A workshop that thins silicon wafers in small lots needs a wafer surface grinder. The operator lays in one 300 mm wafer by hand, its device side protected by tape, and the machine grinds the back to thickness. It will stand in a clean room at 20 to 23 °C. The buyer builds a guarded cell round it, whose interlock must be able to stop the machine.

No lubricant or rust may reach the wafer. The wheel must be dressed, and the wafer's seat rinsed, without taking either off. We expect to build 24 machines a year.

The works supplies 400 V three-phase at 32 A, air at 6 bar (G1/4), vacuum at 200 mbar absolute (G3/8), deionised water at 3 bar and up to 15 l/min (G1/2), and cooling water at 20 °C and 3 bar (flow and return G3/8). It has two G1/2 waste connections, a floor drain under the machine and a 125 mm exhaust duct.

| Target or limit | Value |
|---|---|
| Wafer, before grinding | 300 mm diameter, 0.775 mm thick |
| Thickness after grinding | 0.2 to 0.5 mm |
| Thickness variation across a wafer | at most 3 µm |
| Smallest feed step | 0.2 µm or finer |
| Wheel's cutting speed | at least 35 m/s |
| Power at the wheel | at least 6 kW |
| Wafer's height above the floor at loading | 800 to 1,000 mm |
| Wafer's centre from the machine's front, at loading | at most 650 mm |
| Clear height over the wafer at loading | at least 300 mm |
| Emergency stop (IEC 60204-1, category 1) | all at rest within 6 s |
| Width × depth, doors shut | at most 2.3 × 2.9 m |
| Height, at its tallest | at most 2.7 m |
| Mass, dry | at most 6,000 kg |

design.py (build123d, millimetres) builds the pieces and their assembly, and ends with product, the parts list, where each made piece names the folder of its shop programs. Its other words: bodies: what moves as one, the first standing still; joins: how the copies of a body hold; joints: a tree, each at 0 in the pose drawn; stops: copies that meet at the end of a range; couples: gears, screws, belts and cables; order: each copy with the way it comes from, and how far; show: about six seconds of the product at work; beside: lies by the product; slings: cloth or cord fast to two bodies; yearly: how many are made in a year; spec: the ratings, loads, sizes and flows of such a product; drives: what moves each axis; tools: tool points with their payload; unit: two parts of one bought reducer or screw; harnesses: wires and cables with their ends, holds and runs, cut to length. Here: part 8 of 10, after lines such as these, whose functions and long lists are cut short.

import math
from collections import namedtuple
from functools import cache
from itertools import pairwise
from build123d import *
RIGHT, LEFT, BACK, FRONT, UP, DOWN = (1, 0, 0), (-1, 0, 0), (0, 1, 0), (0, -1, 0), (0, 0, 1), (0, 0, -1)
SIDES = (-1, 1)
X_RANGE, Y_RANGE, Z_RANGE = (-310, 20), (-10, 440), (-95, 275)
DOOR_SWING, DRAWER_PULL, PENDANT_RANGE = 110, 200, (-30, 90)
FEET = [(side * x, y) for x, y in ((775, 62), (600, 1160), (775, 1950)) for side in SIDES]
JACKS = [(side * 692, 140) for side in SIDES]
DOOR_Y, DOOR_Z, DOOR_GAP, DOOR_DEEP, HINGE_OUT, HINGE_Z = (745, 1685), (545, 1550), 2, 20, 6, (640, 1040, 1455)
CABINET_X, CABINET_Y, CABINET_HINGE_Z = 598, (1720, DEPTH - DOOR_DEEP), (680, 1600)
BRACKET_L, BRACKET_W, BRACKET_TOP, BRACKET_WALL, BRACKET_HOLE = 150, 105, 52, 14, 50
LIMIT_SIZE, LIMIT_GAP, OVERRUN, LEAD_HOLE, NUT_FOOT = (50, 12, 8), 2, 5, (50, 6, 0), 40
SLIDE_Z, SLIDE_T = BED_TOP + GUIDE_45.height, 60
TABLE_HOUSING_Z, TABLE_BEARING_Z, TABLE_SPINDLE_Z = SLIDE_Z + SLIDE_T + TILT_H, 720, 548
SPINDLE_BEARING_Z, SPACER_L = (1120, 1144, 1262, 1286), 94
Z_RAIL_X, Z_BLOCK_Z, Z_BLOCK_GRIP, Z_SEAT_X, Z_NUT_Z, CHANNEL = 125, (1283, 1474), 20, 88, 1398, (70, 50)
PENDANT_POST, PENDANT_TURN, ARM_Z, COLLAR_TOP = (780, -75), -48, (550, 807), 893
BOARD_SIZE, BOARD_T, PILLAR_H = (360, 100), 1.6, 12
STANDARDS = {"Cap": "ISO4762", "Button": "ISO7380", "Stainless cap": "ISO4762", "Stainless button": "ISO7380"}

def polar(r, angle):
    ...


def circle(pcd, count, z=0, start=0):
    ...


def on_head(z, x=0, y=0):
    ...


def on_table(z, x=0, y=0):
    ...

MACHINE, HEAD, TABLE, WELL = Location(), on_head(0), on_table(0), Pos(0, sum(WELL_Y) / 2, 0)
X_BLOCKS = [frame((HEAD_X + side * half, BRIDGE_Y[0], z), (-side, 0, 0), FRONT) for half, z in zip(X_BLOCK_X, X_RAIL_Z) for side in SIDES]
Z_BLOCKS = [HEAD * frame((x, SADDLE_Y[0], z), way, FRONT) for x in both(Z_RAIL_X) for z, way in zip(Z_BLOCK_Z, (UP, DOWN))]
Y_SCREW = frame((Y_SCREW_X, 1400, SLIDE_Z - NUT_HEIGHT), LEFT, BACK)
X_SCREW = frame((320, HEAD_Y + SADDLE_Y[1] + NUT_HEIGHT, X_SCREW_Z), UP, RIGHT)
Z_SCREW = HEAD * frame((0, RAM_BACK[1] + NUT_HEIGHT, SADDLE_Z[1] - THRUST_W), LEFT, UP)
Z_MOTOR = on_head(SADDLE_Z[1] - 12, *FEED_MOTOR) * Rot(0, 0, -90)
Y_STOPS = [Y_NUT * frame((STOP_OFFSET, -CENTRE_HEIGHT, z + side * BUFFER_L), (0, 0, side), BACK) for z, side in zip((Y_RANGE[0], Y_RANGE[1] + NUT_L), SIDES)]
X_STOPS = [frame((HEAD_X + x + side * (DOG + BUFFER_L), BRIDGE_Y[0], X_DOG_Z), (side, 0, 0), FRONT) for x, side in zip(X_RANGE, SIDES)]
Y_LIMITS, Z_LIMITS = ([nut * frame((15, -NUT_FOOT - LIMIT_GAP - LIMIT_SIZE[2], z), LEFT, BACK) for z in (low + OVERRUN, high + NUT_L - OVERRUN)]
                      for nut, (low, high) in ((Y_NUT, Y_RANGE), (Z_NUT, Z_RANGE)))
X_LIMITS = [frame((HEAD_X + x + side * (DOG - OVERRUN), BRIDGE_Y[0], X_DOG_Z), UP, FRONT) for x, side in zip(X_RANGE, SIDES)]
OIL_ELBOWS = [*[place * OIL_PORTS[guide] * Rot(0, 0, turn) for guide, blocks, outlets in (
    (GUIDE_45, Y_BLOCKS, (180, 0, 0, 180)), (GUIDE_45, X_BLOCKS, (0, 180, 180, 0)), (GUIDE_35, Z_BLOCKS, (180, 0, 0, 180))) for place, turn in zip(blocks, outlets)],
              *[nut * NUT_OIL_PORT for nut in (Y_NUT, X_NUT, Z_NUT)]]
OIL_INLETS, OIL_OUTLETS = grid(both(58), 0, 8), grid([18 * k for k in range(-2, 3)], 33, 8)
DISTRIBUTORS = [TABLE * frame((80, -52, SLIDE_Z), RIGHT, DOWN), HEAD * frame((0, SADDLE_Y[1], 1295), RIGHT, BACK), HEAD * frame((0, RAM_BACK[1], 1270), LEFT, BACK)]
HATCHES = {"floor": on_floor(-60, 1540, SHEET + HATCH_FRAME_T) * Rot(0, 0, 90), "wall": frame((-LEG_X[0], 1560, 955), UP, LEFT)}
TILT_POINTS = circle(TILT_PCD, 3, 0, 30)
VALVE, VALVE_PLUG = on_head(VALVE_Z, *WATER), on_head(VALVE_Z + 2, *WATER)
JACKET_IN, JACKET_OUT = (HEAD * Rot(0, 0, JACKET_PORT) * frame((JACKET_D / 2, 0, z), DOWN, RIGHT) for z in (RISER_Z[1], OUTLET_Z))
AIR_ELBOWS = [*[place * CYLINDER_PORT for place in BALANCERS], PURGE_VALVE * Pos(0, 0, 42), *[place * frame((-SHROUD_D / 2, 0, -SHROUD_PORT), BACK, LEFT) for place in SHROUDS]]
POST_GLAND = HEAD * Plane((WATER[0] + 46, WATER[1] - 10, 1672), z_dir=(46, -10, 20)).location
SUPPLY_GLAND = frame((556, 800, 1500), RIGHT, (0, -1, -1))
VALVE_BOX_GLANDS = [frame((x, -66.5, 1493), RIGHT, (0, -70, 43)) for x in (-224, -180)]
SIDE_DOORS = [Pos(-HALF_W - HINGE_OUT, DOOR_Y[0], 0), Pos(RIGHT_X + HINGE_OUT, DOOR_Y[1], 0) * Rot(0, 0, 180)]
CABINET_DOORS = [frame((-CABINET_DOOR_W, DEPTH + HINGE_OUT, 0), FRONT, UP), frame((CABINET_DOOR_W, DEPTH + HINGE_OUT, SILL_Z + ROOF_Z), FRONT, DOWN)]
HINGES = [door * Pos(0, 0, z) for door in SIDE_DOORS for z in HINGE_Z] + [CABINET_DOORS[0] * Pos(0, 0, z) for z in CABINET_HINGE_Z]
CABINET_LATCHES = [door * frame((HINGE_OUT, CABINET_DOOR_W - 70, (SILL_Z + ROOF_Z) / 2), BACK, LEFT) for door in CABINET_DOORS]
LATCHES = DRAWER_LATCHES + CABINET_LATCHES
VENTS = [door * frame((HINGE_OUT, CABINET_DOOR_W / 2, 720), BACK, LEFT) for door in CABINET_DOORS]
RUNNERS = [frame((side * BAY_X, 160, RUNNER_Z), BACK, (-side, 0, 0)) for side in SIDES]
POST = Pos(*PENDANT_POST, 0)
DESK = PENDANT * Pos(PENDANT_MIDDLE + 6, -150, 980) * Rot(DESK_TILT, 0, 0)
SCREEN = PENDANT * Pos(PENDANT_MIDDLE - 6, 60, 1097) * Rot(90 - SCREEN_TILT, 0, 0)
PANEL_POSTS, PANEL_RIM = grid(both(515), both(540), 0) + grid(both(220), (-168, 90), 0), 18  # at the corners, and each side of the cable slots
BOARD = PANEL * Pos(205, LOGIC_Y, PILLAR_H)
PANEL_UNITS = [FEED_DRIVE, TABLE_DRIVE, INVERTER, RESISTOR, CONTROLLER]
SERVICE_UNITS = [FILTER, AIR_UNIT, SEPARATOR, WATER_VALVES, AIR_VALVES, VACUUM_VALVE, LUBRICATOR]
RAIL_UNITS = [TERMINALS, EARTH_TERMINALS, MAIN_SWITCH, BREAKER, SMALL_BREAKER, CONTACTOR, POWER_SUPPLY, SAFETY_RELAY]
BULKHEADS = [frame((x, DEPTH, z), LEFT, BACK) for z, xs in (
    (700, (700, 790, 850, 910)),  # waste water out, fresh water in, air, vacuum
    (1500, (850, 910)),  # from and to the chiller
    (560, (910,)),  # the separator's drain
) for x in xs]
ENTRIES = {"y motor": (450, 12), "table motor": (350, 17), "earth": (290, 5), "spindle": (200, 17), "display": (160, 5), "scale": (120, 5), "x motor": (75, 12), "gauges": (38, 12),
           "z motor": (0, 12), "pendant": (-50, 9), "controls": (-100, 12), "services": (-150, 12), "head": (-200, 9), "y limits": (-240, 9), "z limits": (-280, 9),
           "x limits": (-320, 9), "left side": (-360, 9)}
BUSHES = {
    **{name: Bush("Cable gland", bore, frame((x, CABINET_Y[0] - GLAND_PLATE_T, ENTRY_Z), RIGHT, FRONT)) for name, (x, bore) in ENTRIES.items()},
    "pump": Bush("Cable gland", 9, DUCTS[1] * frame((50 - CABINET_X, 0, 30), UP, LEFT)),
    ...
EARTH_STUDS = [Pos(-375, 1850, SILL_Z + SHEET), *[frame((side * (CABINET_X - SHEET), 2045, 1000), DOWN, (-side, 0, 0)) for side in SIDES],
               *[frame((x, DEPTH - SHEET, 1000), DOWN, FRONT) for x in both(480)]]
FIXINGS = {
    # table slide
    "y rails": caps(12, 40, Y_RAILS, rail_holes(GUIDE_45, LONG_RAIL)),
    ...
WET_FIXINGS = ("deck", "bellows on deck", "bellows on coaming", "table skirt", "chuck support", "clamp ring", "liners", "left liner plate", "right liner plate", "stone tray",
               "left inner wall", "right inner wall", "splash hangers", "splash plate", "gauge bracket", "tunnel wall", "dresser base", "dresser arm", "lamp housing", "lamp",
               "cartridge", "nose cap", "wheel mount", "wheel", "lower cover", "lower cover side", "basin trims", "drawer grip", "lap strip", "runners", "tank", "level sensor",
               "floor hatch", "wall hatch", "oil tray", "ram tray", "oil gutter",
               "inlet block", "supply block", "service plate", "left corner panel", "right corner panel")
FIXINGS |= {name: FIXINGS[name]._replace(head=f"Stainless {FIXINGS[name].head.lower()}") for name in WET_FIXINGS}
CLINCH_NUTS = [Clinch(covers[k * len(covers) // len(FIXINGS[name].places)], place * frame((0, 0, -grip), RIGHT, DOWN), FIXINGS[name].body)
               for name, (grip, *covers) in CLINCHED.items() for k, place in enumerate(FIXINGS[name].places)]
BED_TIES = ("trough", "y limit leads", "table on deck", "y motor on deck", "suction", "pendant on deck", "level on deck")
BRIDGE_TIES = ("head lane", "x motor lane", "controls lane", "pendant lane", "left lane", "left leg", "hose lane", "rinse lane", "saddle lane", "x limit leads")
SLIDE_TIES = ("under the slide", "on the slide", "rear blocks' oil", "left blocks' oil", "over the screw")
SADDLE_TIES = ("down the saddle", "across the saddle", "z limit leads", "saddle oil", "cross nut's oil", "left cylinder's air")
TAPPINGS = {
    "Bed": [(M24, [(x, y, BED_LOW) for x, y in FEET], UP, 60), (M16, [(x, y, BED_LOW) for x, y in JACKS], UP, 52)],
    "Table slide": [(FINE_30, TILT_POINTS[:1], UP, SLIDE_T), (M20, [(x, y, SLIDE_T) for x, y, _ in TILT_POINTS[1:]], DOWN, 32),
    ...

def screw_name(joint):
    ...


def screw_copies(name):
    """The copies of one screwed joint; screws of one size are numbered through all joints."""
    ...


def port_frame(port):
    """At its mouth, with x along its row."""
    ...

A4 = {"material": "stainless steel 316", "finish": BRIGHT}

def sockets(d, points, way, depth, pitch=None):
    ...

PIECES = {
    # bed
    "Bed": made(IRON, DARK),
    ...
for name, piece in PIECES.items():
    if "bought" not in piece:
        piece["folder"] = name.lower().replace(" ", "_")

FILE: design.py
for name, tappings in TAPPINGS.items():
    for (d, pitch), mouths, way, depth in tappings:
        PIECES[name].setdefault("threads", []).extend(sockets(d, mouths, way, depth, pitch))
for joint in FIXINGS.values():
    if joint.head in STANDARDS:
        PIECES[screw_name(joint)] = {"bought": f"{STANDARDS[joint.head]} M{joint.d}x{joint.length}"}
for name in WET_FIXINGS:
    PIECES[screw_name(FIXINGS[name])] |= A4


def copies(name, *numbers):
    return [f"{name}-{n}" for n in numbers]


def run(name, first, last):
    return copies(name, *range(first, last + 1))


def ones(*names):
    return [f"{name}-1" for name in names]


def unit_copies(*units):
    return [copy for unit in units for copy in run(unit.name, 1, len(unit.places))]


def bush_copy(name):
    kind, bore, _ = BUSHES[name]
    return f"{kind} {bore}-{[other for other, bush in BUSHES.items() if bush[:2] == (kind, bore)].index(name) + 1}"


DOORS = {"left door": "Side door-1", "right door": "Side door-2", "cabinet door 1": "Switch door-1", "cabinet door 2": "Plain door-1"}
DOOR_FRAMES = ones("Left side wall", "Right side wall", "Cabinet shell")
LATCH_UNITS = [list(unit) for unit in zip(run("Latch body", 1, 4), run("Latch knob", 1, 2) + run("Lock insert", 1, 2))]
BULKHEAD_COPIES = run("Water bulkhead", 1, 2) + ones("Air bulkhead", "Vacuum bulkhead") + run("Coolant bulkhead", 1, 2) + ["Water bulkhead-3"]

BODIES = {
    "frame": [],
    "slide": [*run("Guide block", 1, 4), *run("Oil elbow", 1, 4), "Oil elbow-13", "Chain clamp-2", *ones("Long tilt screw", "Short tilt screw"),
              *[copy for name in ("Tilt stud", "Tilt wedge", "Tilt plate") for copy in run(name, 1, 2)],
              *[copy for name in ("Conical seat", "Spherical washer", "Disc spring pair", "Tilt nut") for copy in run(name, 1, 3)],
              *ones("Oil distributor", "Vacuum elbow", "Table stator", "Table motor cover", "Table encoder head"),
              *ones("Table slide", "Slide nut", "Nut housing", "Tilt post", "Table housing", "Table bearing outer", "Union body", "Table stay", "Hose hanger", "Deck", "Deck collar")],
    "table": [*run("Vacuum seal", 1, 2), *ones("Table spindle", "Table bearing inner", "Table rotor", "Union rotor", "Table base", "Table skirt", "Chuck support", "Chuck seal",
                                              "Chuck frame", "Porous plate", "Clamp ring", "Wafer", "Table seal", "Table encoder ring")],

    **{body: [f"{name}-{n}" for name in ("Slide screw", "Thrust bearing inner", "Screw locknut", "Tail bearing inner", "Coupling", "Slide motor shaft")]
       for n, body in ((1, "y rotor"), (2, "x rotor"))},
    "saddle": [*run("Guide block", 5, 8), *run("Feed rail", 1, 2), *run("End stop", 1, 2), *run("Cylinder bracket", 1, 2), *run("Balance cylinder", 1, 2), "Slide nut-2",
               "Thrust bearing outer-3",
               *run("Oil elbow", 5, 8), "Oil elbow-14", "Oil distributor-2", "Chain clamp-4", "Tension screw-1", "Tension nut-1",
               *run("Travel sensor", 5, 6), *run("Washer M8", 1, 3), *run("Air elbow", 1, 2), *ones("Chain arm", "Glass scale", "Oil tray"),
               *ones("Saddle", "Cross nut housing", "Left wing", "Right wing", "Wing plate", "Feed motor plate", "Feed motor shroud", "Feed motor case", "Feed belt", "Belt guard")],
    "z rotor": ["Feed screw-1", "Thrust bearing inner-3", "Screw locknut-3", "Feed screw pulley-1"],
    "feed rotor": ones("Feed motor shaft", "Feed motor pulley"),
    "ram": [*run("Feed block", 1, 4), *run("Balance rod", 1, 2), *run("Nut M16", 3, 4), *run("Spindle bearing outer", 1, 4), *run("Air fitting", 1, 3), *run("Conduit gland", 1, 2),
            "Nut housing-2", "Union body-2", *run("Oil elbow", 9, 12), "Oil elbow-15", "Oil distributor-3", "Air elbow-3",
            *run("Pipe fitting", 1, 2), *run("Stator seal", 1, 2), *run("Lower stator seal", 1, 2), *run("Port seal", 1, 2),
            *ones("Pipe elbow", "Return elbow", "Valve tail", "Tail fitting", "Bearing shim", "Ram tray"),
            *ones("Scale reader", "Inlet block", "Inlet fitting", "Riser pipe", "Purge valve"), "Set screw M6x6-3",
            *ones("Ram", "Feed nut", "Cartridge", "Outer spacer", "Nose cap", "Motor jacket", "Spindle stator", "End shield", "Top bearing outer", "Bearing retainer",
                  "Encoder head", "Spindle stay",
                  "Lower head cover", "Inspection plate", "Upper head cover", "Head cover back", "Head cover top", "Motor cover", "Valve box", "Junction box", "Junction lid",
                  "Motor conduit", "Head terminals", "Water bracket", "Flow switch", "Water post", "Valve body", "Water elbow", "Probe socket"),
            *map(bush_copy, ("valve box", "junction box", "stator leads", "leak hose", "wheel water"))],
    "spindle": [*run("Spindle bearing inner", 1, 4), "Diamond rim-1", "Union rotor-2",
                *ones("Spindle shaft", "Inner spacer", "Spindle locknut", "Spindle rotor", "Top bearing inner", "Encoder ring", "Encoder locknut", "Nose seal", "Wheel mount",
                      "Wheel body", "Nozzle", "Flinger")],
    "valve": ones("Valve wheel"),
    "drawer": [*run("Runner slide", 1, 2), *ones("Drawer front", "Drawer grip", "Tank", "Tank baffle", "Dip pipe", "Overflow pipe", "Hose union")],
    "left door": ["Side door-1", "Door pocket-1", "Catch actuator-1", *run("Hinge socket", 1, 3)],
    "right door": ["Side door-2", "Door pocket-2", "Catch actuator-2", *run("Hinge socket", 4, 6)],
    "cabinet door 1": [*ones("Switch door", "Filter fan", "Switch handle", "Door seal"), *run("Hinge socket", 7, 8), "Latch body-3", "Latch nut-3", "Earth stud-4",
                       "Earth washer-4", "Earth nut-4"],
    "cabinet door 2": [*ones("Plain door", "Outlet filter"), *run("Left hinge socket", 1, 2), "Door seal-2", "Latch body-4", "Latch nut-4", "Earth stud-5", "Earth washer-5",
                       "Earth nut-5"],
    **{f"latch {k + 1}": [LATCH_UNITS[k][1], cam] for k, cam in enumerate(run("Drawer cam", 1, 2) + run("Cabinet cam", 1, 2))},
    "pendant": [*run("Switch body", 4, 9), *run("Grey cap", 1, 4), "Black cap-2", "White cap-2", *run("Stop switch body", 1, 2), *run("Mushroom", 1, 2), *run("Switch nut", 5, 12),
                *ones("Swivel head", "Console plate", "Console", "Screen neck", "Screen bezel", "Display case", "Display glass", "Screen back")],
}
for name, joint in FIXINGS.items():
    BODIES[joint.body] += screw_copies(name)
for k, nut in enumerate(CLINCH_NUTS):
    BODIES[nut.body].append(f"Clinch nut-{k + 1}")


def joined(how, host, *others):
    return [[other, host, how] for other in others]


# Welds are TIG on stainless and MIG stitches on mild steel
JOINS = [
    *[[f"Tail bearing inner-{n}", f"Slide screw-{n}", "press"] for n in (1, 2)],
    *[[f"Coupling-{n}", f"{shaft}-{n}", "clamp"] for n in (1, 2) for shaft in ("Slide screw", "Slide motor shaft")],
    *[[f"{pulley}-1", f"{shaft}-1", "clamp"] for pulley, shaft in (("Feed motor pulley", "Feed motor shaft"), ("Feed screw pulley", "Feed screw"))],
    *[[f"Tail circlip-{n}", f"Tail block-{n}", "snap"] for n in (1, 2)],
    *joined("press", "Bed-1", *run("Bridge dowel", 1, 2)),
    *joined("glue", "Chuck frame-1", "Porous plate-1"),
    *joined("rests", "Porous plate-1", "Wafer-1"),
        *joined("rests", "Bed-1", "Tank tray-1"),
    *joined("weld", "Deck-1", "Deck collar-1"),
    *joined("weld", "Basin-1", *run("Coaming side", 1, 2), *ones("Left basin side", "Right basin side", "Coaming front", "Coaming back"), *run("Drain spout", 1, 2),
            *run("Basin bearer", 1, 2), "Hatch frame-1"),
    *[[f"Rim seal-{k + 1}", side, "glue"] for k, side in enumerate(ones("Left basin side", "Right basin side"))],
    *joined("weld", "Feed motor plate-1", "Feed motor shroud-1"),
    *joined("press", "Spindle shaft-1", *run("Spindle bearing inner", 1, 4), *ones("Spindle rotor", "Top bearing inner")),
    *joined("press", "Table spindle-1", "Table seal-1"),
    *joined("glue", "Table housing-1", "Table stator-1"),
    *joined("glue", "Table spindle-1", "Table rotor-1"),
    *joined("crimp", "Water elbow-1", *ones("Valve body", "Inlet fitting")),  # a compression fitting's ferrule is swaged on to its pipe
    *joined("crimp", "Riser pipe-1", *ones("Pipe fitting", "Pipe elbow")),
    *joined("solder", "Valve body-1", "Valve tail-1"),
    *joined("crimp", "Rinse pipe-1", "Rinse fitting-1"),
    *joined("linked", "Table energy chain-1", *run("Chain clamp", 1, 2)),
    *joined("linked", "Cross energy chain-1", *run("Chain clamp", 3, 4)),
    *joined("press", "Motor jacket-1", "Spindle stator-1"),
    *joined("weld", "Water elbow-1", "Probe socket-1"),
    *joined("crimp", "Probe socket-1", "Flow switch-1"),
    *joined("glue", "Wheel body-1", "Diamond rim-1"),
    *joined("weld", "Upper head cover-1", *ones("Head cover back", "Head cover top")),
    *joined("weld", "Apron-1", *ones("Left cheek top", "Right cheek top")),
    *joined("weld", "Left cheek top-1", *ones("Left cheek side", "Left cheek lining")),
    *joined("weld", "Right cheek top-1", *ones("Right cheek side", "Right cheek lining")),
    *joined("weld", "Left cheek side-1", "Cheek lug-1"),
    *joined("glue", "Apron-1", "Rest pad-1"),
    *joined("weld", "Drawer front-1", "Tank-1"),
    *joined("weld", "Left side wall-1", "Left front panel-1", *run("Jamb", 1, 2)),
    *joined("press", "Front cap-1", *run("Cap insert", 1, 2)),
    *joined("press", "Rear cap-1", *run("Cap insert", 3, 4)),
    *joined("weld", "Right side wall-1", "Right rear panel-1", *run("Jamb", 3, 4)),
    *joined("weld", "Right roof-1", *ones("Right front panel", "Right rear panel")),
    *joined("weld", "Right front panel-1", "Switch panel-1"),
    *joined("glue", "Exhaust stub-1", "Exhaust sleeve-1"),
    *joined("weld", "Shoulder-1", *run("Shoulder end", 1, 2)),
    *[[f"Door pocket-{n}", f"Side door-{n}", "weld"] for n in (1, 2)],
    *[[f"Hinge pin-{k + 1}", DOOR_FRAMES[k // 3], "weld"] for k in range(len(HINGES))],
    *[[f"Hinge socket-{k + 1}", list(DOORS.values())[k // 3], "weld"] for k in range(len(HINGES))],
    *joined("weld", "Plain door-1", *run("Left hinge socket", 1, 2)),
    *joined("weld", "Cabinet shell-1", *ones("Cabinet floor", "Cabinet top"), *run("Left hinge pin", 1, 2), *run("Panel standoff", 1, len(PANEL_POSTS))),
    *joined("weld", "Cabinet shell-1", "Gland plate-1"),
    *[[f"Earth stud-{k + 1}", host, "weld"] for k, host in enumerate(ones("Cabinet floor", "Cabinet shell", "Cabinet shell", "Switch door", "Plain door"))],
    *[[f"Door seal-{k + 1}", door, "glue"] for k, door in enumerate(ones("Switch door", "Plain door"))],
    *joined("clamp", "Mounting rail-1", *unit_copies(*RAIL_UNITS)),
    *joined("weld", "Tank-1", *ones("Tank baffle", "Dip pipe", "Overflow pipe")),
    *joined("weld", "Tank tray-1", "Drain spout-3"),
    *joined("crimp", "Dip pipe-1", "Hose union-1"),
    *joined("weld", "Mist box-1", *run("Mist box plate", 1, 2), *ones("Mist box floor", "Mist spigot", "Right inner wall")),
    *joined("weld", "Right roof-1", "Mist spigot-2"),
    *joined("clamp", "Mist duct-1", *run("Duct clip", 1, 2)),
    *joined("press", "Mist duct-1", *run("Mist spigot", 1, 2)),
    *[[bush_copy(name), f"{host}-1", "press"]
      for name, host in (("lamp", "Left inner wall"), ("bridge face", "Bridge"), ("valve box", "Valve box"), ("roof", "Valance"), ("junction box", "Junction box"),
                         ("leak hose", "Head cover top"), ("wheel water", "Head cover top"))],
    *[[copy, f"{host}-1", "glue"] for name, host in (("lamp lead", "Left inner wall"), ("behind the controls", "Switch panel"), ("in the console", "Console plate"),
                                                     ("fan lead", "Cabinet shell"), ("fan lead on door", "Switch door"), ("down the ram", "Ram"), ("leak hose", "Ram"),
                                                     ("beside the saddle", "Saddle"))
      for copy in screw_copies(name)],
    *joined("glue", "Jamb-2", *screw_copies("on the jamb")),
    *joined("glue", "Jamb-3", *screw_copies("coolant hoses")),
    *joined("glue", "Right side wall-1", *screw_copies("separator drain")),
    *[[f"Clinch nut-{k + 1}", f"{nut.cover}-1", "press"] for k, nut in enumerate(CLINCH_NUTS)],
    *joined("press", "Swivel collar-1", *ones("Swivel bush", "Swivel pin")),
]


def joint_at(name, kind, on, moves, place, axis=None, **more):
    return {"name": name, "type": kind, "on": on, "moves": moves, "at": list(place.position), "axis": list(axis or Plane(place).z_dir), **more}


JOINTS = [
    joint_at("y axis", "slide", "frame", "slide", on_table(SLIDE_Z), BACK, range=Y_RANGE, flexes="Table energy chain-1"),
    joint_at("y screw", "hinge", "frame", "y rotor", Y_SCREW),
    joint_at("table", "hinge", "slide", "table", on_table(TABLE_BEARING_Z + 20)),
    joint_at("x axis", "slide", "frame", "saddle", X_BLOCKS[2], RIGHT, range=X_RANGE, flexes="Cross energy chain-1", after={"z axis": 130}),  # the wheel lifts over the dresser
    joint_at("x screw", "hinge", "frame", "x rotor", X_SCREW),
    joint_at("z axis", "slide", "saddle", "ram", Z_BLOCKS[0], UP, range=Z_RANGE),
    joint_at("z screw", "hinge", "saddle", "z rotor", Z_SCREW),
    joint_at("z motor", "hinge", "saddle", "feed rotor", Z_MOTOR),
    joint_at("spindle", "hinge", "ram", "spindle", on_head(SPINDLE_BEARING_Z[1])),
    joint_at("water valve", "hinge", "ram", "valve", VALVE_PLUG, RIGHT, range=[0, 90], holds_by=ones("Valve body", "Valve wheel")),
    joint_at("pendant", "hinge", "frame", "pendant", POST * Pos(0, 0, COLLAR_TOP), range=PENDANT_RANGE, holds_by="hand"),
    joint_at("drawer", "slide", "frame", "drawer", RUNNERS[0], FRONT, range=[0, DRAWER_PULL], after={"latch 1": -90, "latch 2": 90}, holds_by="hand"),
    *[joint_at(door, "hinge", "frame", door, place * Pos(0, 0, HINGE_Z[1]), range=[0, DOOR_SWING], holds_by="hand", lifts_off=True) for door, place in zip(DOORS, SIDE_DOORS)],
    *[joint_at(f"cabinet door {k + 1}", "hinge", "frame", f"cabinet door {k + 1}", place * Pos(0, 0, CABINET_HINGE_Z[1]), range=[0, DOOR_SWING], after={f"latch {k + 3}": 90},
               holds_by="hand")
      for k, place in enumerate(CABINET_DOORS)],
    *[joint_at(f"latch {k + 1}", "hinge", on, f"latch {k + 1}", LATCHES[k], range=[0, 90] if k else [-90, 0], holds_by=LATCH_UNITS[k])
      for k, on in enumerate(("frame", "frame", "cabinet door 1", "cabinet door 2"))],
]

STOPS = [
    *[{"joint": axis, "at": at, "between": [dog, stop]}
      for axis, travel, dog, ends in (("y axis", Y_RANGE, "Nut housing-1", run("Stop buffer", 1, 2)), ("x axis", X_RANGE, "Saddle-1", run("Stop buffer", 3, 4)),
                                      ("z axis", Z_RANGE, "Nut housing-2", run("End stop", 1, 2)))
      for at, stop in zip(travel, ends)],
    *[{"joint": "pendant", "at": at, "between": ones("Swivel head", "Swivel pin")} for at in PENDANT_RANGE],
    *[{"joint": door, "at": 0, "between": [leaf, stop]} for (door, leaf), stop in zip(DOORS.items(), run("Door catch", 1, 2) + ones("Mullion", "Mullion"))],
    *[{"joint": door, "at": DOOR_SWING, "between": [leaf, pin]} for (door, leaf), pin in zip(DOORS.items(), copies("Hinge pin", 1, 4, 7) + ones("Left hinge pin"))],
]


def put(names, way=None, travel=100):
    step = {"put": [names] if isinstance(names, str) else names}
    return {**step, "from": list(way), "travel": travel} if way else step


def each(names, way, travel=100):
    return [put(name, way, travel) for name in names]


def moved(names, *path):
    return {**put(names), "path": [list(move) for move in path]}


def tighten(*names, spare=2):
    """The screws of these joints, a step for each way that they come from."""
    found = []
    for name in names:
        ways = {}
        for copy, place in zip(screw_copies(name), FIXINGS[name].places):
            ways.setdefault(tuple(round(v, 5) + 0.0 for v in Plane(place).z_dir), []).append(copy)
        found += [put(group, way, FIXINGS[name].length + spare) for way, group in ways.items()]
    return found


def one_by_one(name, *onward, spare=2):
    """Screws that are brought to their holes from the side."""
    joint = FIXINGS[name]
    return [moved(copy, Plane(place).z_dir * (joint.length + spare), *onward) for copy, place in zip(screw_copies(name), joint.places)]


def through_doorway(name, side):
    """A housing's sill screws go in before its door is hung."""
    return [moved(copy, (0, 0, 45), (-26 * side, 0, 0), (0, sum(DOOR_Y) / 2 - place.position.Y, 0), (300 * side, 0, 0))
            for copy, place in zip(screw_copies(name), FIXINGS[name].places)]


def round_the_barrel(name):
    """The screws behind the ram's barrel come from its sides at their block's height, the inner ones first."""
    spots = {copy: place.position - HEAD.position for copy, place in zip(screw_copies(name), FIXINGS[name].places)}
    return [moved(copy, Vector(FRONT) * (FIXINGS[name].length + 2), (0, 0, min((z - at.Z for z in Z_BLOCK_Z), key=abs)), (math.copysign(80, at.X), 0, 0), (0, -500, 0))
            for copy, at in sorted(spots.items(), key=lambda item: abs(item[1].X))]


def hang(door, hinge):
    """Lowered on to its pins while open, then swung shut."""
    return {**put(f"@{door}", UP, 32), "turn": {"at": list(hinge.position), "axis": list(Plane(hinge).z_dir), "angle": 90}}


def group(name, *its_steps):
    return {"group": name, "steps": list(its_steps)}


def clinched(*covers):
    """Each cover with its nuts pressed in, as a group of the cover's name."""
    return [group(cover, put(f"{cover}-1"), *[put(f"Clinch nut-{k + 1}", Plane(nut.place).z_dir, 4) for k, nut in enumerate(CLINCH_NUTS) if nut.cover == cover]) for cover in covers]


def screwed_in(name, places, *numbers):
    """Fittings, each along its own stud."""
    return [put(f"{name}-{n}", Plane(places[n - 1]).z_dir, 12) for n in numbers]


def fit_bushes(*names):
    return [put(bush_copy(name), Plane(BUSHES[name].place).z_dir, 12) for name in names]


def close_hatch(name):
    n = list(HATCHES).index(name) + 1
    return [*each([f"Hatch gasket-{n}", f"Hatch lid-{n}"], Plane(HATCHES[name]).z_dir, 220), *tighten(f"{name} hatch")]


def screw_drive(axis, n, housing, toward_motor):
    """A ball screw with its bearings and servo, built on the bench."""
    toward_tail = -Vector(toward_motor)
    return [group(f"{axis} thrust unit", put(f"Screw bracket-{n}"), put([f"Thrust bearing outer-{n}", f"Thrust bearing inner-{n}"], toward_motor, BRACKET_L + 10),
                  *tighten(f"{axis} thrust", spare=BRACKET_L)),
            group(f"{axis} drive", put([f"Slide screw-{n}", f"Slide nut-{n}"]), put(housing, toward_motor, 1000), *tighten(f"{axis} nut"),
                  *screwed_in("Oil elbow", OIL_ELBOWS, 12 + n), put(f"@{axis} thrust unit", toward_motor, 120),
                  *each([f"Screw locknut-{n}", f"Coupling-{n}"], toward_motor, BRACKET_L),
                  put([f"Slide motor case-{n}", f"Slide motor shaft-{n}"], toward_motor), *tighten(f"{axis} motor"),
                  put(f"Tail block-{n}", toward_tail), put([f"Tail bearing outer-{n}", f"Tail bearing inner-{n}"], toward_tail), put(f"Tail circlip-{n}", toward_tail, 20))]


def bolt_down(axis, n, off_base):
    return [put(run("Travel sensor", 2 * n - 1, 2 * n), off_base), *tighten(f"{axis} limits"), *screwed_in("Oil elbow", OIL_ELBOWS, *range(4 * n - 3, 4 * n + 1)),
            put(f"@{axis} drive", off_base, 300), *tighten(f"{axis} bracket", f"{axis} tail"),
            *[step for k in (2 * n - 1, 2 * n) for step in (
                group(f"stop {k}", put(f"Stop block-{k}"), put(f"Stop buffer-{k}", -Plane((Y_STOPS + X_STOPS)[k - 1]).x_dir, 15)), put(f"@stop {k}", off_base))],
            *tighten(f"{axis} stops")]


def latch(n, out):
    return [put(LATCH_UNITS[n - 1], out), put(f"Latch nut-{n}", -Vector(out), 20)]


def close_cabinet_door(k, door, vent):
    """The cam is set behind the mullion by reaching through the vent's opening."""
    way = (0, -35, 0), VENTS[k].position - CABINET_LATCHES[k].position, (0, 120, 0)
    return [hang(door, CABINET_DOORS[k]), moved(f"Cabinet cam-{k + 1}", *way), moved(screw_copies(f"latch {k + 3}"), *way), put(vent, BACK), *tighten(f"vent {k + 1}")]


DESK_UP, SCREEN_OUT = Plane(DESK).z_dir, Plane(SCREEN).z_dir

ORDER = [
    # bed and table slide
    put("Bed-1"), *tighten(*BED_TIES),
    *[step for kind, nut, places in (("Foot", "Foot nut", FEET), ("Jack", "Nut M16", JACKS)) for n in range(1, len(places) + 1) for step in (
        group(f"{kind} {n}", put([f"{kind} pad-{n}", f"{kind} stud-{n}"]), put(f"{nut}-{n}", UP)), put(f"@{kind} {n}", DOWN, 60))],
    group("tank tray", put("Tank tray-1"), put("Drain spout-3", DOWN)), put("@tank tray", UP, 400), put("Level sensor-1", UP), *tighten("level sensor"),
    put(run("Long rail", 1, 2), UP), *tighten("y rails"), put(copies("Guide block", 2, 4), BACK, 850), put(copies("Guide block", 1, 3), FRONT, 200),
    *screw_drive("y", 1, "Nut housing-1", BACK), *bolt_down("y", 1, UP),
    put("Chain clamp-1", UP), *tighten("y chain"),
    group("slide", put("Table slide-1"), *tighten(*SLIDE_TIES),
          put(["Chain clamp-2", "Oil distributor-1"], DOWN), *tighten("y chain on slide", "y distributor"),
          put(ones("Table stay", "Hose hanger"), DOWN, 200), *tighten("table stay", "hose hanger"), put(["Tilt post-1", *run("Tilt stud", 1, 2)], UP)),
    put("@slide", UP, 300), *tighten("y blocks", "y nut housing"), {**put("Table energy chain-1"), "in_place": "threaded"},
    put(run("Tilt wedge", 1, 2), UP, 130), put(ones("Long tilt screw", "Short tilt screw"), FRONT, 420), put(run("Tilt plate", 1, 2), DOWN, 25), *tighten("tilt plates"),
    put(run("Conical seat", 1, 3), UP), put(run("Spherical washer", 1, 3), UP),
    group("sealed spindle", put("Table spindle-1"), put("Table seal-1", UP), put("Table rotor-1", DOWN, 160)),
    group("table spindle", put("Table housing-1"), put("Table stator-1", UP, 180), put(ones("Table bearing outer", "Table bearing inner"), UP), *tighten("table bearing"),
          put("@sealed spindle", UP, 250), *tighten("table spindle"), put("Table motor cover-1", DOWN), *tighten("table motor cover"),
          put(ones("Table encoder ring", "Table encoder head"), DOWN), *tighten("table encoder ring", "table encoder head"),
          put(ones("Union rotor", "Union body"), DOWN), put("Vacuum elbow-1", FRONT)),
    put("@table spindle", UP, 250), *tighten("table union"),
    *[moved(f"{name}-{k + 1}", (0, 0, 32), (x / 3, y / 3, 0)) for name in ("Disc spring pair", "Tilt nut") for k, (x, y, _) in enumerate(TILT_POINTS)],
    # basin and table
    *clinched("Left basin side", "Right basin side", "Coaming front", "Deck"),
    group("basin", put("Basin-1"), put("@Left basin side", LEFT), put("@Right basin side", RIGHT), put(run("Coaming side", 1, 2), UP, 250),
          *each(["@Coaming front", "Coaming back-1", "Hatch frame-1"], UP, 250), put(run("Basin bearer", 1, 2) + run("Drain spout", 1, 2), DOWN)),
    put("@basin", UP, 450), *tighten("bearers"), *close_hatch("floor"),
    group("deck", put("@Deck"), put("Deck collar-1", UP)), put("@deck", UP, 200), *tighten("deck"),
    put("Bellows-1", UP, 200), *tighten("bellows on deck", "bellows on coaming"),
    put("Vacuum seal-1", UP), group("table base", put("Table base-1"), put("Table skirt-1", DOWN), *tighten("table skirt")), put("@table base", UP), *tighten("table base"),
    put("Vacuum seal-2", UP), put("Chuck support-1", UP), *tighten("chuck support"), put("Chuck seal-1", UP),
    group("chuck", put("Chuck frame-1"), put("Porous plate-1", UP)), put("@chuck", UP), put("Clamp ring-1", UP), *tighten("clamp ring"),
    # what goes on the bridge
    *clinched("Lower head cover", "Upper head cover", "Chain tray"),
    group("dresser", put("Dresser base-1"), put("Dresser arm-1", RIGHT), *tighten("dresser arm"), put("Dressing stone-1", UP), put("Set screw M6x6-2", RIGHT, 12)),
    group("lamp", put("Lamp housing-1"), put("Work lamp-1", BACK), *tighten("lamp")),
    group("gauges", put("Gauge bracket-1"), put(run("Gauge head", 1, 2), UP),
          *[step for n in (2, 1) for step in (put(f"Gauge shroud-{n}", DOWN), *screwed_in("Air elbow", AIR_ELBOWS, 3 + n))]),
    *screw_drive("x", 2, "Cross nut housing-1", RIGHT),
    group("feed screw", put(ones("Feed screw", "Feed nut")), put("Nut housing-2", UP, 520), *tighten("z nut"), *screwed_in("Oil elbow", OIL_ELBOWS, 15)),
    group("feed motor", put("Feed motor plate-1"), put("Feed motor shroud-1", DOWN), put(ones("Feed motor case", "Feed motor shaft"), DOWN, 160), *tighten("z motor"),
          group("belt jack", put("Tension screw-1"), put("Tension nut-1", RIGHT, 30)), put("@belt jack", LEFT, 30)),
    group("saddle", put("Saddle-1"), *tighten(*SADDLE_TIES, "beside the saddle"), put(run("Feed rail", 1, 2), FRONT), *tighten("z rails"),
          put(run("Travel sensor", 5, 6), FRONT), *tighten("z limits"), put("Oil distributor-2", BACK), *tighten("x distributor"),
          put("End stop-2", FRONT), *tighten("z upper stop"), put("@feed screw", DOWN, 780), put("End stop-1", FRONT), *tighten("z lower stop"),
          put(["Thrust bearing outer-3", "Thrust bearing inner-3"], UP), *tighten("z thrust"), put("Screw locknut-3", UP),
          put("@feed motor", RIGHT, 150), put(run("Washer M8", 1, 3), UP), *tighten("z motor plate"), put(ones("Feed screw pulley", "Feed motor pulley"), UP),
          {**put("Feed belt-1"), "in_place": "wound"},
          put("Belt guard-1", UP, 120), *tighten("belt guard"), put("Left wing-1", LEFT), put("Right wing-1", RIGHT), *tighten("left wing", "right wing"),
          put("Wing plate-1", FRONT), *tighten("wing plate")),
    group("nose cap", put("Nose cap-1"), put("Set screw M6x6-3", LEFT), put("Port seal-2", UP)),
    group("shaft", put("Spindle shaft-1"), *[put([f"Spindle bearing outer-{n}", f"Spindle bearing inner-{n}"], UP, 860) for n in (1, 2)],
          *each(ones("Inner spacer", "Outer spacer"), UP, 860), *[put([f"Spindle bearing outer-{n}", f"Spindle bearing inner-{n}"], UP, 860) for n in (3, 4)],
          *each(ones("Spindle locknut", "Spindle rotor", "Cartridge"), UP, 860), put("Port seal-1", UP), *each(["Bearing shim-1", "@nose cap"], DOWN), *tighten("nose cap")),
    group("cooling sleeve", put("Spindle stator-1"), *each(copies("Lower stator seal", 2, 1), DOWN, 30), *each(run("Stator seal", 1, 2), UP, 30)),
    group("stator", put("Motor jacket-1"), put("@cooling sleeve", UP, 290), put(ones("Pipe elbow", "Return elbow"), Plane(JACKET_IN).z_dir, 12)),
    group("ram", put("Ram-1"), put("Air fitting-3", UP, 20), *tighten("down the ram", "leak hose", "ram oil"), put("Oil distributor-3", BACK), *tighten("z distributor")),
    group("inlet", put("Inlet block-1"), put("Pipe fitting-1", UP)),
    group("wheel mount", put("Wheel mount-1"), put("Nose seal-1", UP)),
    group("union", put(["Union rotor-2", "Union body-2"]), put("Pipe fitting-2", BACK)),
    group("end shield", put("End shield-1"), put(ones("Top bearing outer", "Top bearing inner"), DOWN), put("Bearing retainer-1", DOWN), *tighten("bearing retainer"),
          *fit_bushes("stator leads")),
    # the bridge is built up with its head on a stand, and craned on to the bed
    group("mist box", put("Mist box-1"), put("Mist box plate-1", FRONT), put("Mist box plate-2", BACK), put("Mist box floor-1", DOWN), put("Mist spigot-1", UP),
          put("Right inner wall-1", LEFT)),
    group("bridge", put("Bridge-1"), put("Left inner wall-1", RIGHT), put("@mist box", LEFT), *tighten("left inner wall", "right inner wall"),
          *tighten(*BRIDGE_TIES, "lamp lead"), *fit_bushes("wet room", "gauge air", "bridge face", "lamp"), *each(["Earth bolt-1", "Earth washer-6", "Earth nut-6"], BACK, 20),
          put(ones("Cable tray", "Cable ladder"), BACK), *tighten("cable tray", "cable ladder"),
          put("@dresser", RIGHT), *tighten("dresser base"), put("@lamp", FRONT), *tighten("lamp housing"),
          put("Tunnel wall-1", DOWN, 400), *tighten("tunnel wall"), *close_hatch("wall"),
          *each(ones("Rinse fitting", "Rinse pipe", "Set screw M6x6"), DOWN), put(run("Splash hanger", 1, 2), DOWN), *tighten("splash hangers"),
          put("@gauges", DOWN), *tighten("gauge bracket"), put("Splash plate-1", DOWN, 130), *tighten("splash plate"), put("Oil gutter-1", FRONT), *tighten("oil gutter"),
          put(["Short rail-1", "Long rail-3"], FRONT), *tighten("x lower rail", "x upper rail"),
          put(copies("Guide block", 6, 8), LEFT, 1100), put(copies("Guide block", 5, 7), LEFT, 800), *bolt_down("x", 2, FRONT),
          put("Supply block-1", FRONT), *tighten("supply block"), put("Conduit gland-3", Plane(SUPPLY_GLAND).z_dir, 20),
          moved("@saddle", (0, -60, 0), (0, 0, 700)), *tighten("x blocks", "x nut housing"), *each(ones("Glass scale", "Scale reader"), FRONT, 400), *tighten("scale"),
          *one_by_one("scale reader", (0, -400, 0), spare=8),
          put(copies("Feed block", 2, 4), DOWN, 420), put(copies("Feed block", 1, 3), DOWN, 220), *screwed_in("Oil elbow", OIL_ELBOWS, 9, 10, 11, 12),
          put("Oil tray-1", FRONT, 150), *tighten("oil tray"),
          put("@ram", FRONT, 800), *round_the_barrel("z blocks"), *tighten("z nut housing"), put("@inlet", RIGHT), *tighten("inlet block"), put("Riser pipe-1", UP, 20),
          put(run("Cylinder bracket", 1, 2), FRONT, 400), *tighten("cylinder brackets"),
          *[put([f"Balance cylinder-{n}", f"Balance rod-{n}"], UP, 850) for n in (1, 2)], put(run("Nut M16", 3, 4), DOWN, 30),
          *[moved(f"Air elbow-{n}", (0, 10, 0), (60 * side, 0, 0), (0, -400, 0)) for n, side in zip((1, 2), SIDES)],
          put("@shaft", DOWN, 900), *tighten("cartridge"), put("Ram tray-1", DOWN), *tighten("ram tray"),
          put("@stator", UP, 400), *[moved(copy, (0, 0, 32), out, (0, 0, 700)) for copy, out in zip(screw_copies("jacket"), circle(24, 6))],
          put("@end shield", UP, 120), *tighten("end shield"),
          put("Flinger-1", UP), put(ones("Encoder ring", "Encoder head"), UP), *tighten("encoder head"), put("Encoder locknut-1", UP), put("@union", UP),
          put("Spindle stay-1", UP, 150), *tighten("spindle stay", "spindle union"), put("@wheel mount", DOWN), *tighten("wheel mount"), put("Nozzle-1", DOWN)),
    put("@bridge", UP, 600), put(run("Bridge dowel", 1, 2), UP), *one_by_one("bridge"),
    put(run("Rim seal", 1, 2), FRONT, 1800), *[moved(copy, (-100 * side, 0, 0), (0, -1800, 0)) for copy, side in zip(ones("Left liner", "Right liner"), SIDES)], *tighten("liners"),
    put(ones("Left liner plate", "Right liner plate"), FRONT), *tighten("left liner plate", "right liner plate"),
    moved("Stone tray-1", (0, 0, 14), (0, -600, 0)), *one_by_one("stone tray", (0, 0, 60), (0, -600, 0), spare=30),
    group("wheel", put("Wheel body-1"), put("Diamond rim-1", DOWN, 20)), moved("@wheel", (0, 0, -40), (0, -700, 0)), *tighten("wheel", spare=32),
    # head covers
    put("@Lower head cover", FRONT, 300), *tighten("lower cover", "lower cover side"), put("Inspection plate-1", FRONT), *tighten("inspection plate"),
    put("Inlet fitting-1", RIGHT, 20), put("Purge valve-1", LEFT, 20), put("Air elbow-3", LEFT, 20),
    put("Valve box-1", LEFT), *tighten("valve box"), put(run("Air fitting", 1, 2), Plane(VALVE_BOX_GLANDS[0]).z_dir, 20), *fit_bushes("valve box"),
    group("upper cover", put("@Upper head cover"), put("Head cover back-1", BACK), put("Head cover top-1", UP), put("Junction box-1", LEFT), *tighten("junction box"),
          put("Head terminals-1", LEFT), *tighten("head terminals"), moved(bush_copy("junction box"), (30, 0, 0), (0, 0, -150)), put("Conduit gland-1", UP),
          *fit_bushes("leak hose", "wheel water")),
    put("@upper cover", UP, 550), *tighten("upper cover left", "upper cover right"), put("Motor cover-1", UP, 180), *tighten("top cover"),
    {**put("Motor conduit-1"), "in_place": "threaded"},
    group("cock", put(ones("Valve body", "Valve wheel")), *each(ones("Valve tail", "Tail fitting"), UP, 20)),
    group("water elbow", put("Water elbow-1"), put("Probe socket-1", BACK, 20)),
    group("water post", put("Water post-1"), put("@cock", DOWN, 180), put("@water elbow", DOWN, 20), put("Flow switch-1", BACK), put("Water bracket-1", BACK),
          *tighten("water post", "flow switch", "behind the post", "flow switch lead"), put("Conduit gland-2", Plane(POST_GLAND).z_dir, 20)),
    moved("@water post", (40, 0, 0), (0, -600, 0)), *tighten("water bracket"),
    # services, drawer and base covers
    put(run("Plate spacer", 1, 4), RIGHT), put("Service plate-1", RIGHT), *tighten("service plate"),
    put(unit_copies(*SERVICE_UNITS), RIGHT), *tighten(*[unit.name for unit in SERVICE_UNITS], "service lane", "supply hoses"), put("Pump-1", UP), *tighten("pump"),
    put("Left plinth-1", LEFT, 200), put("Right plinth-1", RIGHT, 200), put("Front plinth-1", FRONT), put("Rear plinth-1", BACK), *tighten("side plinths", "end plinths"),
    put("Runner track-1", RIGHT, 20), put("Runner track-2", LEFT, 20), *tighten("runners"),
    group("tank", put("Tank-1"), put(ones("Tank baffle", "Dip pipe", "Overflow pipe"), UP, 320), put("Hose union-1", RIGHT, 20)),
    group("drawer", put("Drawer front-1"), put("Drawer grip-1", BACK), *tighten("drawer grip"), put("@tank", BACK), put(run("Runner slide", 1, 2), BACK, 300), *tighten("tank")),
    put("@drawer", FRONT, 320),
    *[step for n, side in ((1, LEFT), (2, RIGHT)) for step in (
        group(f"corner {n}", put(f"Corner panel-{n}"), *latch(n, FRONT), put(f"Drawer cam-{n}", BACK, 20), *tighten(f"latch {n}")), put(f"@corner {n}", side, 200))],
    put("Pendant stand-1", FRONT, 150), *tighten("left corner panel", "right corner panel"),
    *clinched("Left band", "Right band", "Left step", "Right step", "Left front band", "Right front band"),
    *each(["Left skirt-1", "@Left band"], LEFT), *each(["Right skirt-1", "@Right band"], RIGHT), *each(ones("Rear skirt", "Rear band"), BACK), *tighten("side bands", "rear band"),
    *fit_bushes("rear band"), moved("Mains gland nut-1", (0, -40, 0), (0, 0, 200)),
    group("surround", put("Apron-1"), put(ones("Left cheek top", "Right cheek top"), BACK), put(ones("Left cheek side", "Right cheek lining"), LEFT, 60),
          put(ones("Right cheek side", "Left cheek lining"), RIGHT, 60), put("Cheek lug-1", LEFT), *each(["@Left step", "@Right step"], DOWN, 200),
          *tighten("apron left", "apron right"),
          *each(["@Left front band", "@Right front band"], DOWN), *tighten("steps"), put("Basin trim-1", FRONT), *tighten("basin trims"), put("Rest pad-1", UP)),
    put("@surround", FRONT, 550), *one_by_one("front bands", (0, 300, 0), (0, 0, 200), spare=12), put("Pendant arm-1", FRONT), *tighten("arm plate"), *tighten("pendant arm", spare=550),
    # cabinet
    put(run("Cabinet foot", 1, 2), UP), *one_by_one("cabinet feet", (30, 0, 0), (0, 0, 200)),
    *clinched("Mullion"), group("switchgear", put("Mounting rail-1"), put(unit_copies(*RAIL_UNITS), LEFT, 1100)),
    group("panel", put("Mounting plate-1"), put(run("Heat shield", 1, 2), BACK), put([*run("Wiring duct", 1, 3), "Riser duct-1", *unit_copies(*PANEL_UNITS)], BACK), put("@switchgear", BACK),
          *tighten("din rail", "ducts", "riser duct", *[unit.name for unit in PANEL_UNITS], "riser corners", "cell lead", "board pillars"), put("Interface board-1", BACK),
          *tighten("board")),
    group("cabinet", put("Cabinet shell-1"), put(run("Panel standoff", 1, len(PANEL_POSTS)), BACK, 450), put("Cabinet floor-1", DOWN), put("Cabinet top-1", UP), put("Gland plate-1", FRONT),
          *[moved(f"Earth {name}-{k + 1}", Plane(stud).z_dir * 50, (0, 450, 0)) for name in ("stud", "washer", "nut") for k, stud in enumerate(EARTH_STUDS[:3])],
          put(run("Hinge pin", 7, 8) + run("Left hinge pin", 1, 2), BACK), *fit_bushes(*ENTRIES, "pump"), moved(bush_copy("cabinet floor"), (0, 0, 20), (0, 450, 0)),
          put("Cell socket-1", UP), moved("Gland nut-1", (-40, 0, 0), (0, 450, 0)), moved("Gland nut-2", (0, 0, -20), (0, 450, 0)), put("Mains gland nut-2", DOWN),
          *one_by_one("fan lead", (0, 450, 0), spare=30), put("@panel", BACK, 450), *tighten("panel"), put("@Mullion", BACK), *tighten("mullion foot", "mullion head")),
    put("@cabinet", UP, 1300), *tighten("cabinet"),
    # roof and cross chain; the wiring follows, and then the lids and doors
    put("Valance-1", UP, 450), *tighten("valance", "roof", "over the roof"), *fit_bushes("roof"), put("Grease nipple-1", UP),
    group("chain arm", put("Chain arm-1"), put("Chain clamp-4", BACK), *tighten("x chain on arm")), put("@chain arm", BACK), *tighten("chain arm"),
    group("chain tray", put("@Chain tray"), put("Chain clamp-3", FRONT), *tighten("x chain")), put("@chain tray", BACK), *tighten("chain tray"),
    {**put("Cross energy chain-1"), "in_place": "threaded"},
    put("Hood-1", UP, 300), *tighten("hood"), put("Junction lid-1", LEFT), *tighten("junction lid"),
    group("switch door", put("Switch door-1"), put(run("Hinge socket", 7, 8), BACK), *latch(3, BACK), put("Switch handle-1", BACK), *tighten("switch handle", "fan lead on door"),
          *each(["Earth stud-4", "Earth washer-4", "Earth nut-4", "Door seal-1"], FRONT)),
    group("plain door", put("Plain door-1"), put(run("Left hinge socket", 1, 2), BACK), *latch(4, BACK), *each(["Earth stud-5", "Earth washer-5", "Earth nut-5", "Door seal-2"], FRONT)),
    # housings
    *clinched("Left rear panel", "Corner post", "Shoulder"),
    group("front cap", put("Front cap-1"), put(run("Cap insert", 1, 2), UP)), group("rear cap", put("Rear cap-1"), put(run("Cap insert", 3, 4), UP)),
    group("left housing", put("Left side wall-1"), put("Left front panel-1", FRONT, 320), put(run("Jamb", 1, 2), RIGHT, 60), put(run("Hinge pin", 1, 3), LEFT),
          put("Door catch-1", RIGHT, 20), *tighten("left catch", "on the jamb"),
          put("@Left rear panel", BACK), *tighten("left rear panel"), put("@front cap", FRONT, 150), put("@rear cap", BACK, 550), *tighten("front cap", "rear cap")),
    put("@left housing", LEFT, 300), *through_doorway("left housing", -1),
    group("shoulder", put("@Shoulder"), put("Shoulder end-1", FRONT), put("Shoulder end-2", BACK)),
    group("right housing", put("Right side wall-1"), put(run("Jamb", 3, 4), LEFT, 150), put(run("Hinge pin", 4, 6), RIGHT), *tighten("coolant hoses", "separator drain"),
          put("Right rear panel-1", BACK), put("Right roof-1", UP), put("Mist spigot-2", DOWN),
          *each(ones("Right front panel", "Switch panel"), FRONT, 320), put("Lap strip-1", RIGHT), *tighten("lap strip"),
          moved("Door catch-2", (-20, 0, 0), (0, 200, 0)),
          *one_by_one("right catch", (0, 200, 0)), put("@Corner post", DOWN, 1100), *tighten("corner post front"), *one_by_one("corner post side", (-80, 0, 0), (0, 400, 0)),
          put("@shoulder", UP, 280), *one_by_one("shoulder foot", (-80, 0, 0), (0, 0, -400)), *tighten("shoulder top"),
          put("Exhaust stub-1", UP), *tighten("exhaust stub"), put("Exhaust sleeve-1", UP), put("Control plate-1", FRONT), *tighten("control plate"),
          *[put(unit, FRONT) for unit in (ones("Switch body", "Black cap"), ["Switch body-2", "Green cap-1"], ["Switch body-3", "White cap-1"], ones("Key switch body", "Key barrel"))],
          put(run("Switch nut", 1, 4), BACK, 40), *tighten("behind the controls"),
          put(BULKHEAD_COPIES, BACK, 30), put(run("Bulkhead nut", 1, len(BULKHEADS)), FRONT, 30)),
    put("@right housing", RIGHT, 400), *through_doorway("right housing", 1), *through_doorway("sill", 1),
    {**put("Mist duct-1"), "in_place": "threaded"}, {**put(run("Duct clip", 1, 2)), "in_place": "opened"},
    # pendant
    put("Swivel collar-1", UP), *tighten("collar"), put(ones("Swivel bush", "Swivel pin"), UP), put("Swivel head-1", UP),
    *tighten("keepers", spare=10), *[put(f"Friction screw-{k + 1}", (*polar(1, 120 * k), 0), 30) for k in range(3)],
    put("Console plate-1", DESK_UP), *tighten("desk plate", "in the console"),
    group("console", put("Console-1"), put("Screen neck-1", Plane(DESK).y_dir), *tighten("neck"),
          *[put([f"Switch body-{k + 4}", cap], DESK_UP) for k, cap in enumerate(("Grey cap-1", "Black cap-2", "Grey cap-2", "White cap-2", "Grey cap-3", "Grey cap-4"))],
          *[put([f"Stop switch body-{n}", f"Mushroom-{n}"], DESK_UP) for n in (1, 2)], put(run("Switch nut", 5, 12), -DESK_UP),
          put("Screen bezel-1", Plane(SCREEN).y_dir), put(ones("Display case", "Display glass"), -SCREEN_OUT), *tighten("bezel")),
    put("@console", DESK_UP), *one_by_one("desk"), put("Screen back-1", -SCREEN_OUT), *tighten("screen back"),
    # doors
    *[step for n, side, out in ((1, "left", LEFT), (2, "right", RIGHT)) for step in (
        group(f"side door {n}", put(f"Side door-{n}"), put(f"Door pocket-{n}", -Vector(out)), put(run("Hinge socket", 3 * n - 2, 3 * n), out),
              put(f"Catch actuator-{n}", -Vector(out)), *tighten(f"{side} actuator")),
        hang(f"side door {n}", SIDE_DOORS[n - 1]))],
    *close_cabinet_door(0, "switch door", "Filter fan-1"), *close_cabinet_door(1, "plain door", "Outlet filter-1"),
    put("Drip pan-1", BACK, 560), moved("Wafer-1", (0, 0, 20), (0, -800, 0)),
]

# ---------------------------------------------------------------- wiring and hoses

# Supplies
#   400 V 3~ 32 A from the mains, through the main switch and two contactors in series, which the safety relay drops
#   24 V 10 A from the power supply, fed ahead of the contactors; the interface board fuses it for sensors (1 A), loads (3 A) and safety (2 A)
#   air 6 bar and vacuum from the works; 0.3 bar for the gauges' shrouds; air and water at 0.2 bar float the wafer off and flush the pores; grease from the lubricator
#   fresh deionised water, 3 bar, 12 l/min, 21 C, from the works; it passes once: filter, valves and flow switch, union, wheel, basin, tank, pump, slurry drain
#   inhibited cooling water, 3 bar, 4 l/min, 20 C, from a chiller that stands apart: hand cock, flow switch, motor jacket, and back
# Loads, each with its drive or input and its cable
#   spindle motor 15 A: inverter on a 16 A breaker, 4 x 2.5 screened; its thermistor and encoder: inverter, 8 x 0.25 screened
#   table torque motor 7.5 A and X, Y and Z servos 2.4 A each: their drives on a 16 A breaker, 4 x 1.5 screened with pairs for feedback, thermistor and Z brake
#   table encoder: table drive, 6 x 0.14 screened; the braking resistors' thermostats: in series with the first contactor's coil, 0.75
#   pump 1 A: small breaker and third contactor, 4 x 1.5
#   six solenoid valves, lubricator and pump contactor: controller outputs through the board's driver; work lamp and cabinet fan: board; 0.25 cores, the contactor's 0.75
#   six travel sensors, two flow switches, level, pressure and vacuum switches, push buttons and key switch: controller inputs through the board, 0.25 cores
#   stop buttons, door interlocks and the cell's guard, two channels in series on the board: safety relay
#     it tells the controller at once; the drives brake wheel (31 kJ) and table (12 kJ) into their resistors within 5 s, and after 6 s torque and contactors drop
#   glass scale and gauge heads: controller, screened cables; display 24 V 1 A: controller, Cat6

def sensor_nets(signal):
    return ["24V_SENSORS", signal, "0V"]


def load_nets(*coils):
    return ["24V_LOADS", *coils]


def stop_nets(first, last):
    return [f"STOP_{channel}{n}" for channel in "AB" for n in (first, last)]


# The interface board's plugs: reference, place on the board, and the nets of each cable, pin by pin
Plug = namedtuple("Plug", "ref at circuits")
FIELD_ROW, PANEL_ROW, RIBBON_HEADER, HEADER_H, PLUG_PITCH = 30, -30, (-168, -13), 9, 3.81
KEYS, HOUSING_KEYS = [f"KEY_{k + 1}" for k in range(6)], ["FEED_HOLD", "START", "RESET", "SET_UP"]
PLUGS = {
    "supply": Plug("J1", (-55, PANEL_ROW), {"supply": ["+24V", "0V"]}),
    "pump": Plug("J3", (-105, PANEL_ROW), {"coil": load_nets("PUMP")}),
    "safety": Plug("J4", (20, PANEL_ROW), {"relay": ["24V_SAFETY", "0V", *stop_nets(1, 5), "RESET", "SAFE"]}),
    "fan": Plug("J5", (125, PANEL_ROW), {"fan": load_nets("0V")}),
    "cell": Plug("J6", (155, PANEL_ROW), {"guard": stop_nets(4, 5)}),
    "pendant": Plug("J7", (-152, FIELD_ROW), {"console": ["24V_SENSORS", *KEYS, *stop_nets(1, 2)]}),
    "controls": Plug("J8", (-108, FIELD_ROW), {"buttons": ["24V_SENSORS", *HOUSING_KEYS], "door": stop_nets(2, 3)}),
    "services": Plug("J9", (-53, FIELD_ROW), {"water": load_nets("HEAD_WATER", "RINSE", "WATER_OK", "0V"), "air": load_nets("AIR", "BLOW_OFF", "AIR_OK", "0V"),
                                              "vacuum": load_nets("VACUUM", "VACUUM_OK", "0V"), "oil": load_nets("OIL")}),
    "head": Plug("J10", (-5, FIELD_ROW), {"purge": load_nets("PURGE"), "flow": sensor_nets("FLOW_OK")}),
    **{f"{axis} limits": Plug(f"J{11 + k}", (35 + 40 * k, FIELD_ROW), {end: sensor_nets(f"{axis}_{end}".upper()) for end in ("low", "high")}) for k, axis in enumerate("yzx")},
    "left side": Plug("J14", (155, FIELD_ROW), {"lamp": load_nets("0V"), "level": sensor_nets("LEVEL_OK"), "door": stop_nets(3, 4)}),
}
OUTPUTS = ["PUMP", "HEAD_WATER", "RINSE", "AIR", "BLOW_OFF", "VACUUM", "OIL", "PURGE"]
FLEXED = ["fan", "pendant", "head", "z limits"]

PLUG_REACH = {"M23": 64, "M12": 40, "D-sub": 34, "M8": 30, "RJ45": 22, "ring": 11, "pluggable": 10, "ferrule": 5}
CONTROL_CABLE_D, SERVO_CABLE_D = {2: 4, 3: 4.3, 4: 4.7, 5: 5.2, 11: 7.5}, 10.5
CORE_COLOURS = ["white", "brown", "green", "yellow", "grey", "pink", "blue", "red", "black", "violet", "orange"]  # DIN 47100
PHASE_COLOURS, PHASES, MOTOR_PHASES = ["brown", "black", "grey", "green-yellow"], ["L1", "L2", "L3"], ["U", "V", "W"]
HOSE_BORES = {4: 2.5, 6: 4, 8: 6, 10: 7.5, 12: 9, 16: 12}
ENCODER_NETS = ["5V", "0V", "DATA+", "DATA-", "CLOCK+", "CLOCK-"]
COIL_NETS = ["A1", "A2", "MIRROR_IN", "MIRROR_OUT"]
LAID_ON_SLIDE, LAID_ON_SADDLE, LAID_ON_RAM = "Tilt post-1", "Wing plate-1", "Oil distributor-3"  # on the bench
LAID_IN_PANEL, LAID_IN_MACHINE, LAID_IN_HOUSINGS = screw_copies("board")[0], "Cross energy chain-1", "Mist duct-1"

# An end or a hold of a harness: where its free length starts, and its entry in the product
Station = namedtuple("Station", "name kind at entry")


def end(name, on, by, at, out, **more):
    return Station(name, "ends", Vector(at) + Vector(out) * PLUG_REACH.get(by.split()[0], 0), {"on": on, "by": by, "at": list(at), "out": list(out), **more})


def end_at(name, on, by, place, at=(0, 0, 0), out=UP, **more):
    """In the frame of the piece that it is on."""
    return end(name, on, by, (place * Pos(at)).position, (place * Pos(out)).position - place.position, **more)


def port(unit, name, n=1):
    its, copy = unit.ports[name], f"{unit.name}-{n}"
    mouth = unit.places[n - 1] * port_frame(its)
    if not isinstance(its.by, str):
        return end_at(f"{copy} {name}", copy, "fitting", mouth)
    return end_at(f"{copy} {name}", copy, its.by, mouth, row=list(Plane(mouth).x_dir), **({"pitch": its.pitch} if its.ways else {}))


def field_wired(station, **more):
    """Its plug goes on after the cable is threaded."""
    return station._replace(entry={**station.entry, "fitted_in_place": True, **more})


def plug(name):
    behind = BOARD * Pos(*PLUGS[name].at, BOARD_T + HEADER_H + PLUG_REACH["pluggable"])
    return field_wired(Station(f"{name} plug", "ends", behind.position, {"board": "Interface board-1", "ref": PLUGS[name].ref, "out": list(BACK), "keyed": "coding pins"}))


def elbow(copy, place, pipe, reach, **more):
    return end_at(copy, copy, "fitting", place, (pipe + 4 if pipe > 8 else 2 * pipe + 8, 0, reach), RIGHT, **more)


def oil_inlet(n, side, **more):
    return end_at("oil inlet", f"Oil distributor-{n}", "fitting", DISTRIBUTORS[n - 1], OIL_INLETS[side > 0], (side, 0, 0), **more)


def bulkhead(k, **more):
    return end_at(BULKHEAD_COPIES[k], BULKHEAD_COPIES[k], "fitting", BULKHEADS[k], (0, 0, -8), DOWN, **more)


def limit_lead(n):
    return end_at(f"Travel sensor-{n}", f"Travel sensor-{n}", "lead", (Y_LIMITS + X_LIMITS + Z_LIMITS)[n - 1], (LIMIT_SIZE[0] / 2, 0, LIMIT_SIZE[2] / 2), RIGHT)


def servo_plug(copy, place, servo, length, leaves=None):
    """Straight, or angled toward leaves."""
    straight = end_at("servo", copy, "M23 8", place, (0, servo.flange / 2 + 12, 58 - length), BACK)
    if not leaves:
        return straight
    knee = Vector(straight.entry["at"]) + Vector(straight.entry["out"]) * 45
    return straight._replace(at=knee + Vector(leaves) * 20, entry={**straight.entry, "exit": list(leaves)})


def earth_ring(copy, place):
    return end_at(copy, copy, "ring M6", place, (0, 0, 5), RIGHT, row=list(Plane(place).z_dir))


def hold(name, at, along, **grip):
    return Station(name, "holds", Vector(at), {**grip, "at": list(at), "along": list(along)})


def stripped(at, along, **more):
    return Station("strip", "ends", Vector(at), {"by": "strip", "at": list(at), "along": list(along), **more})
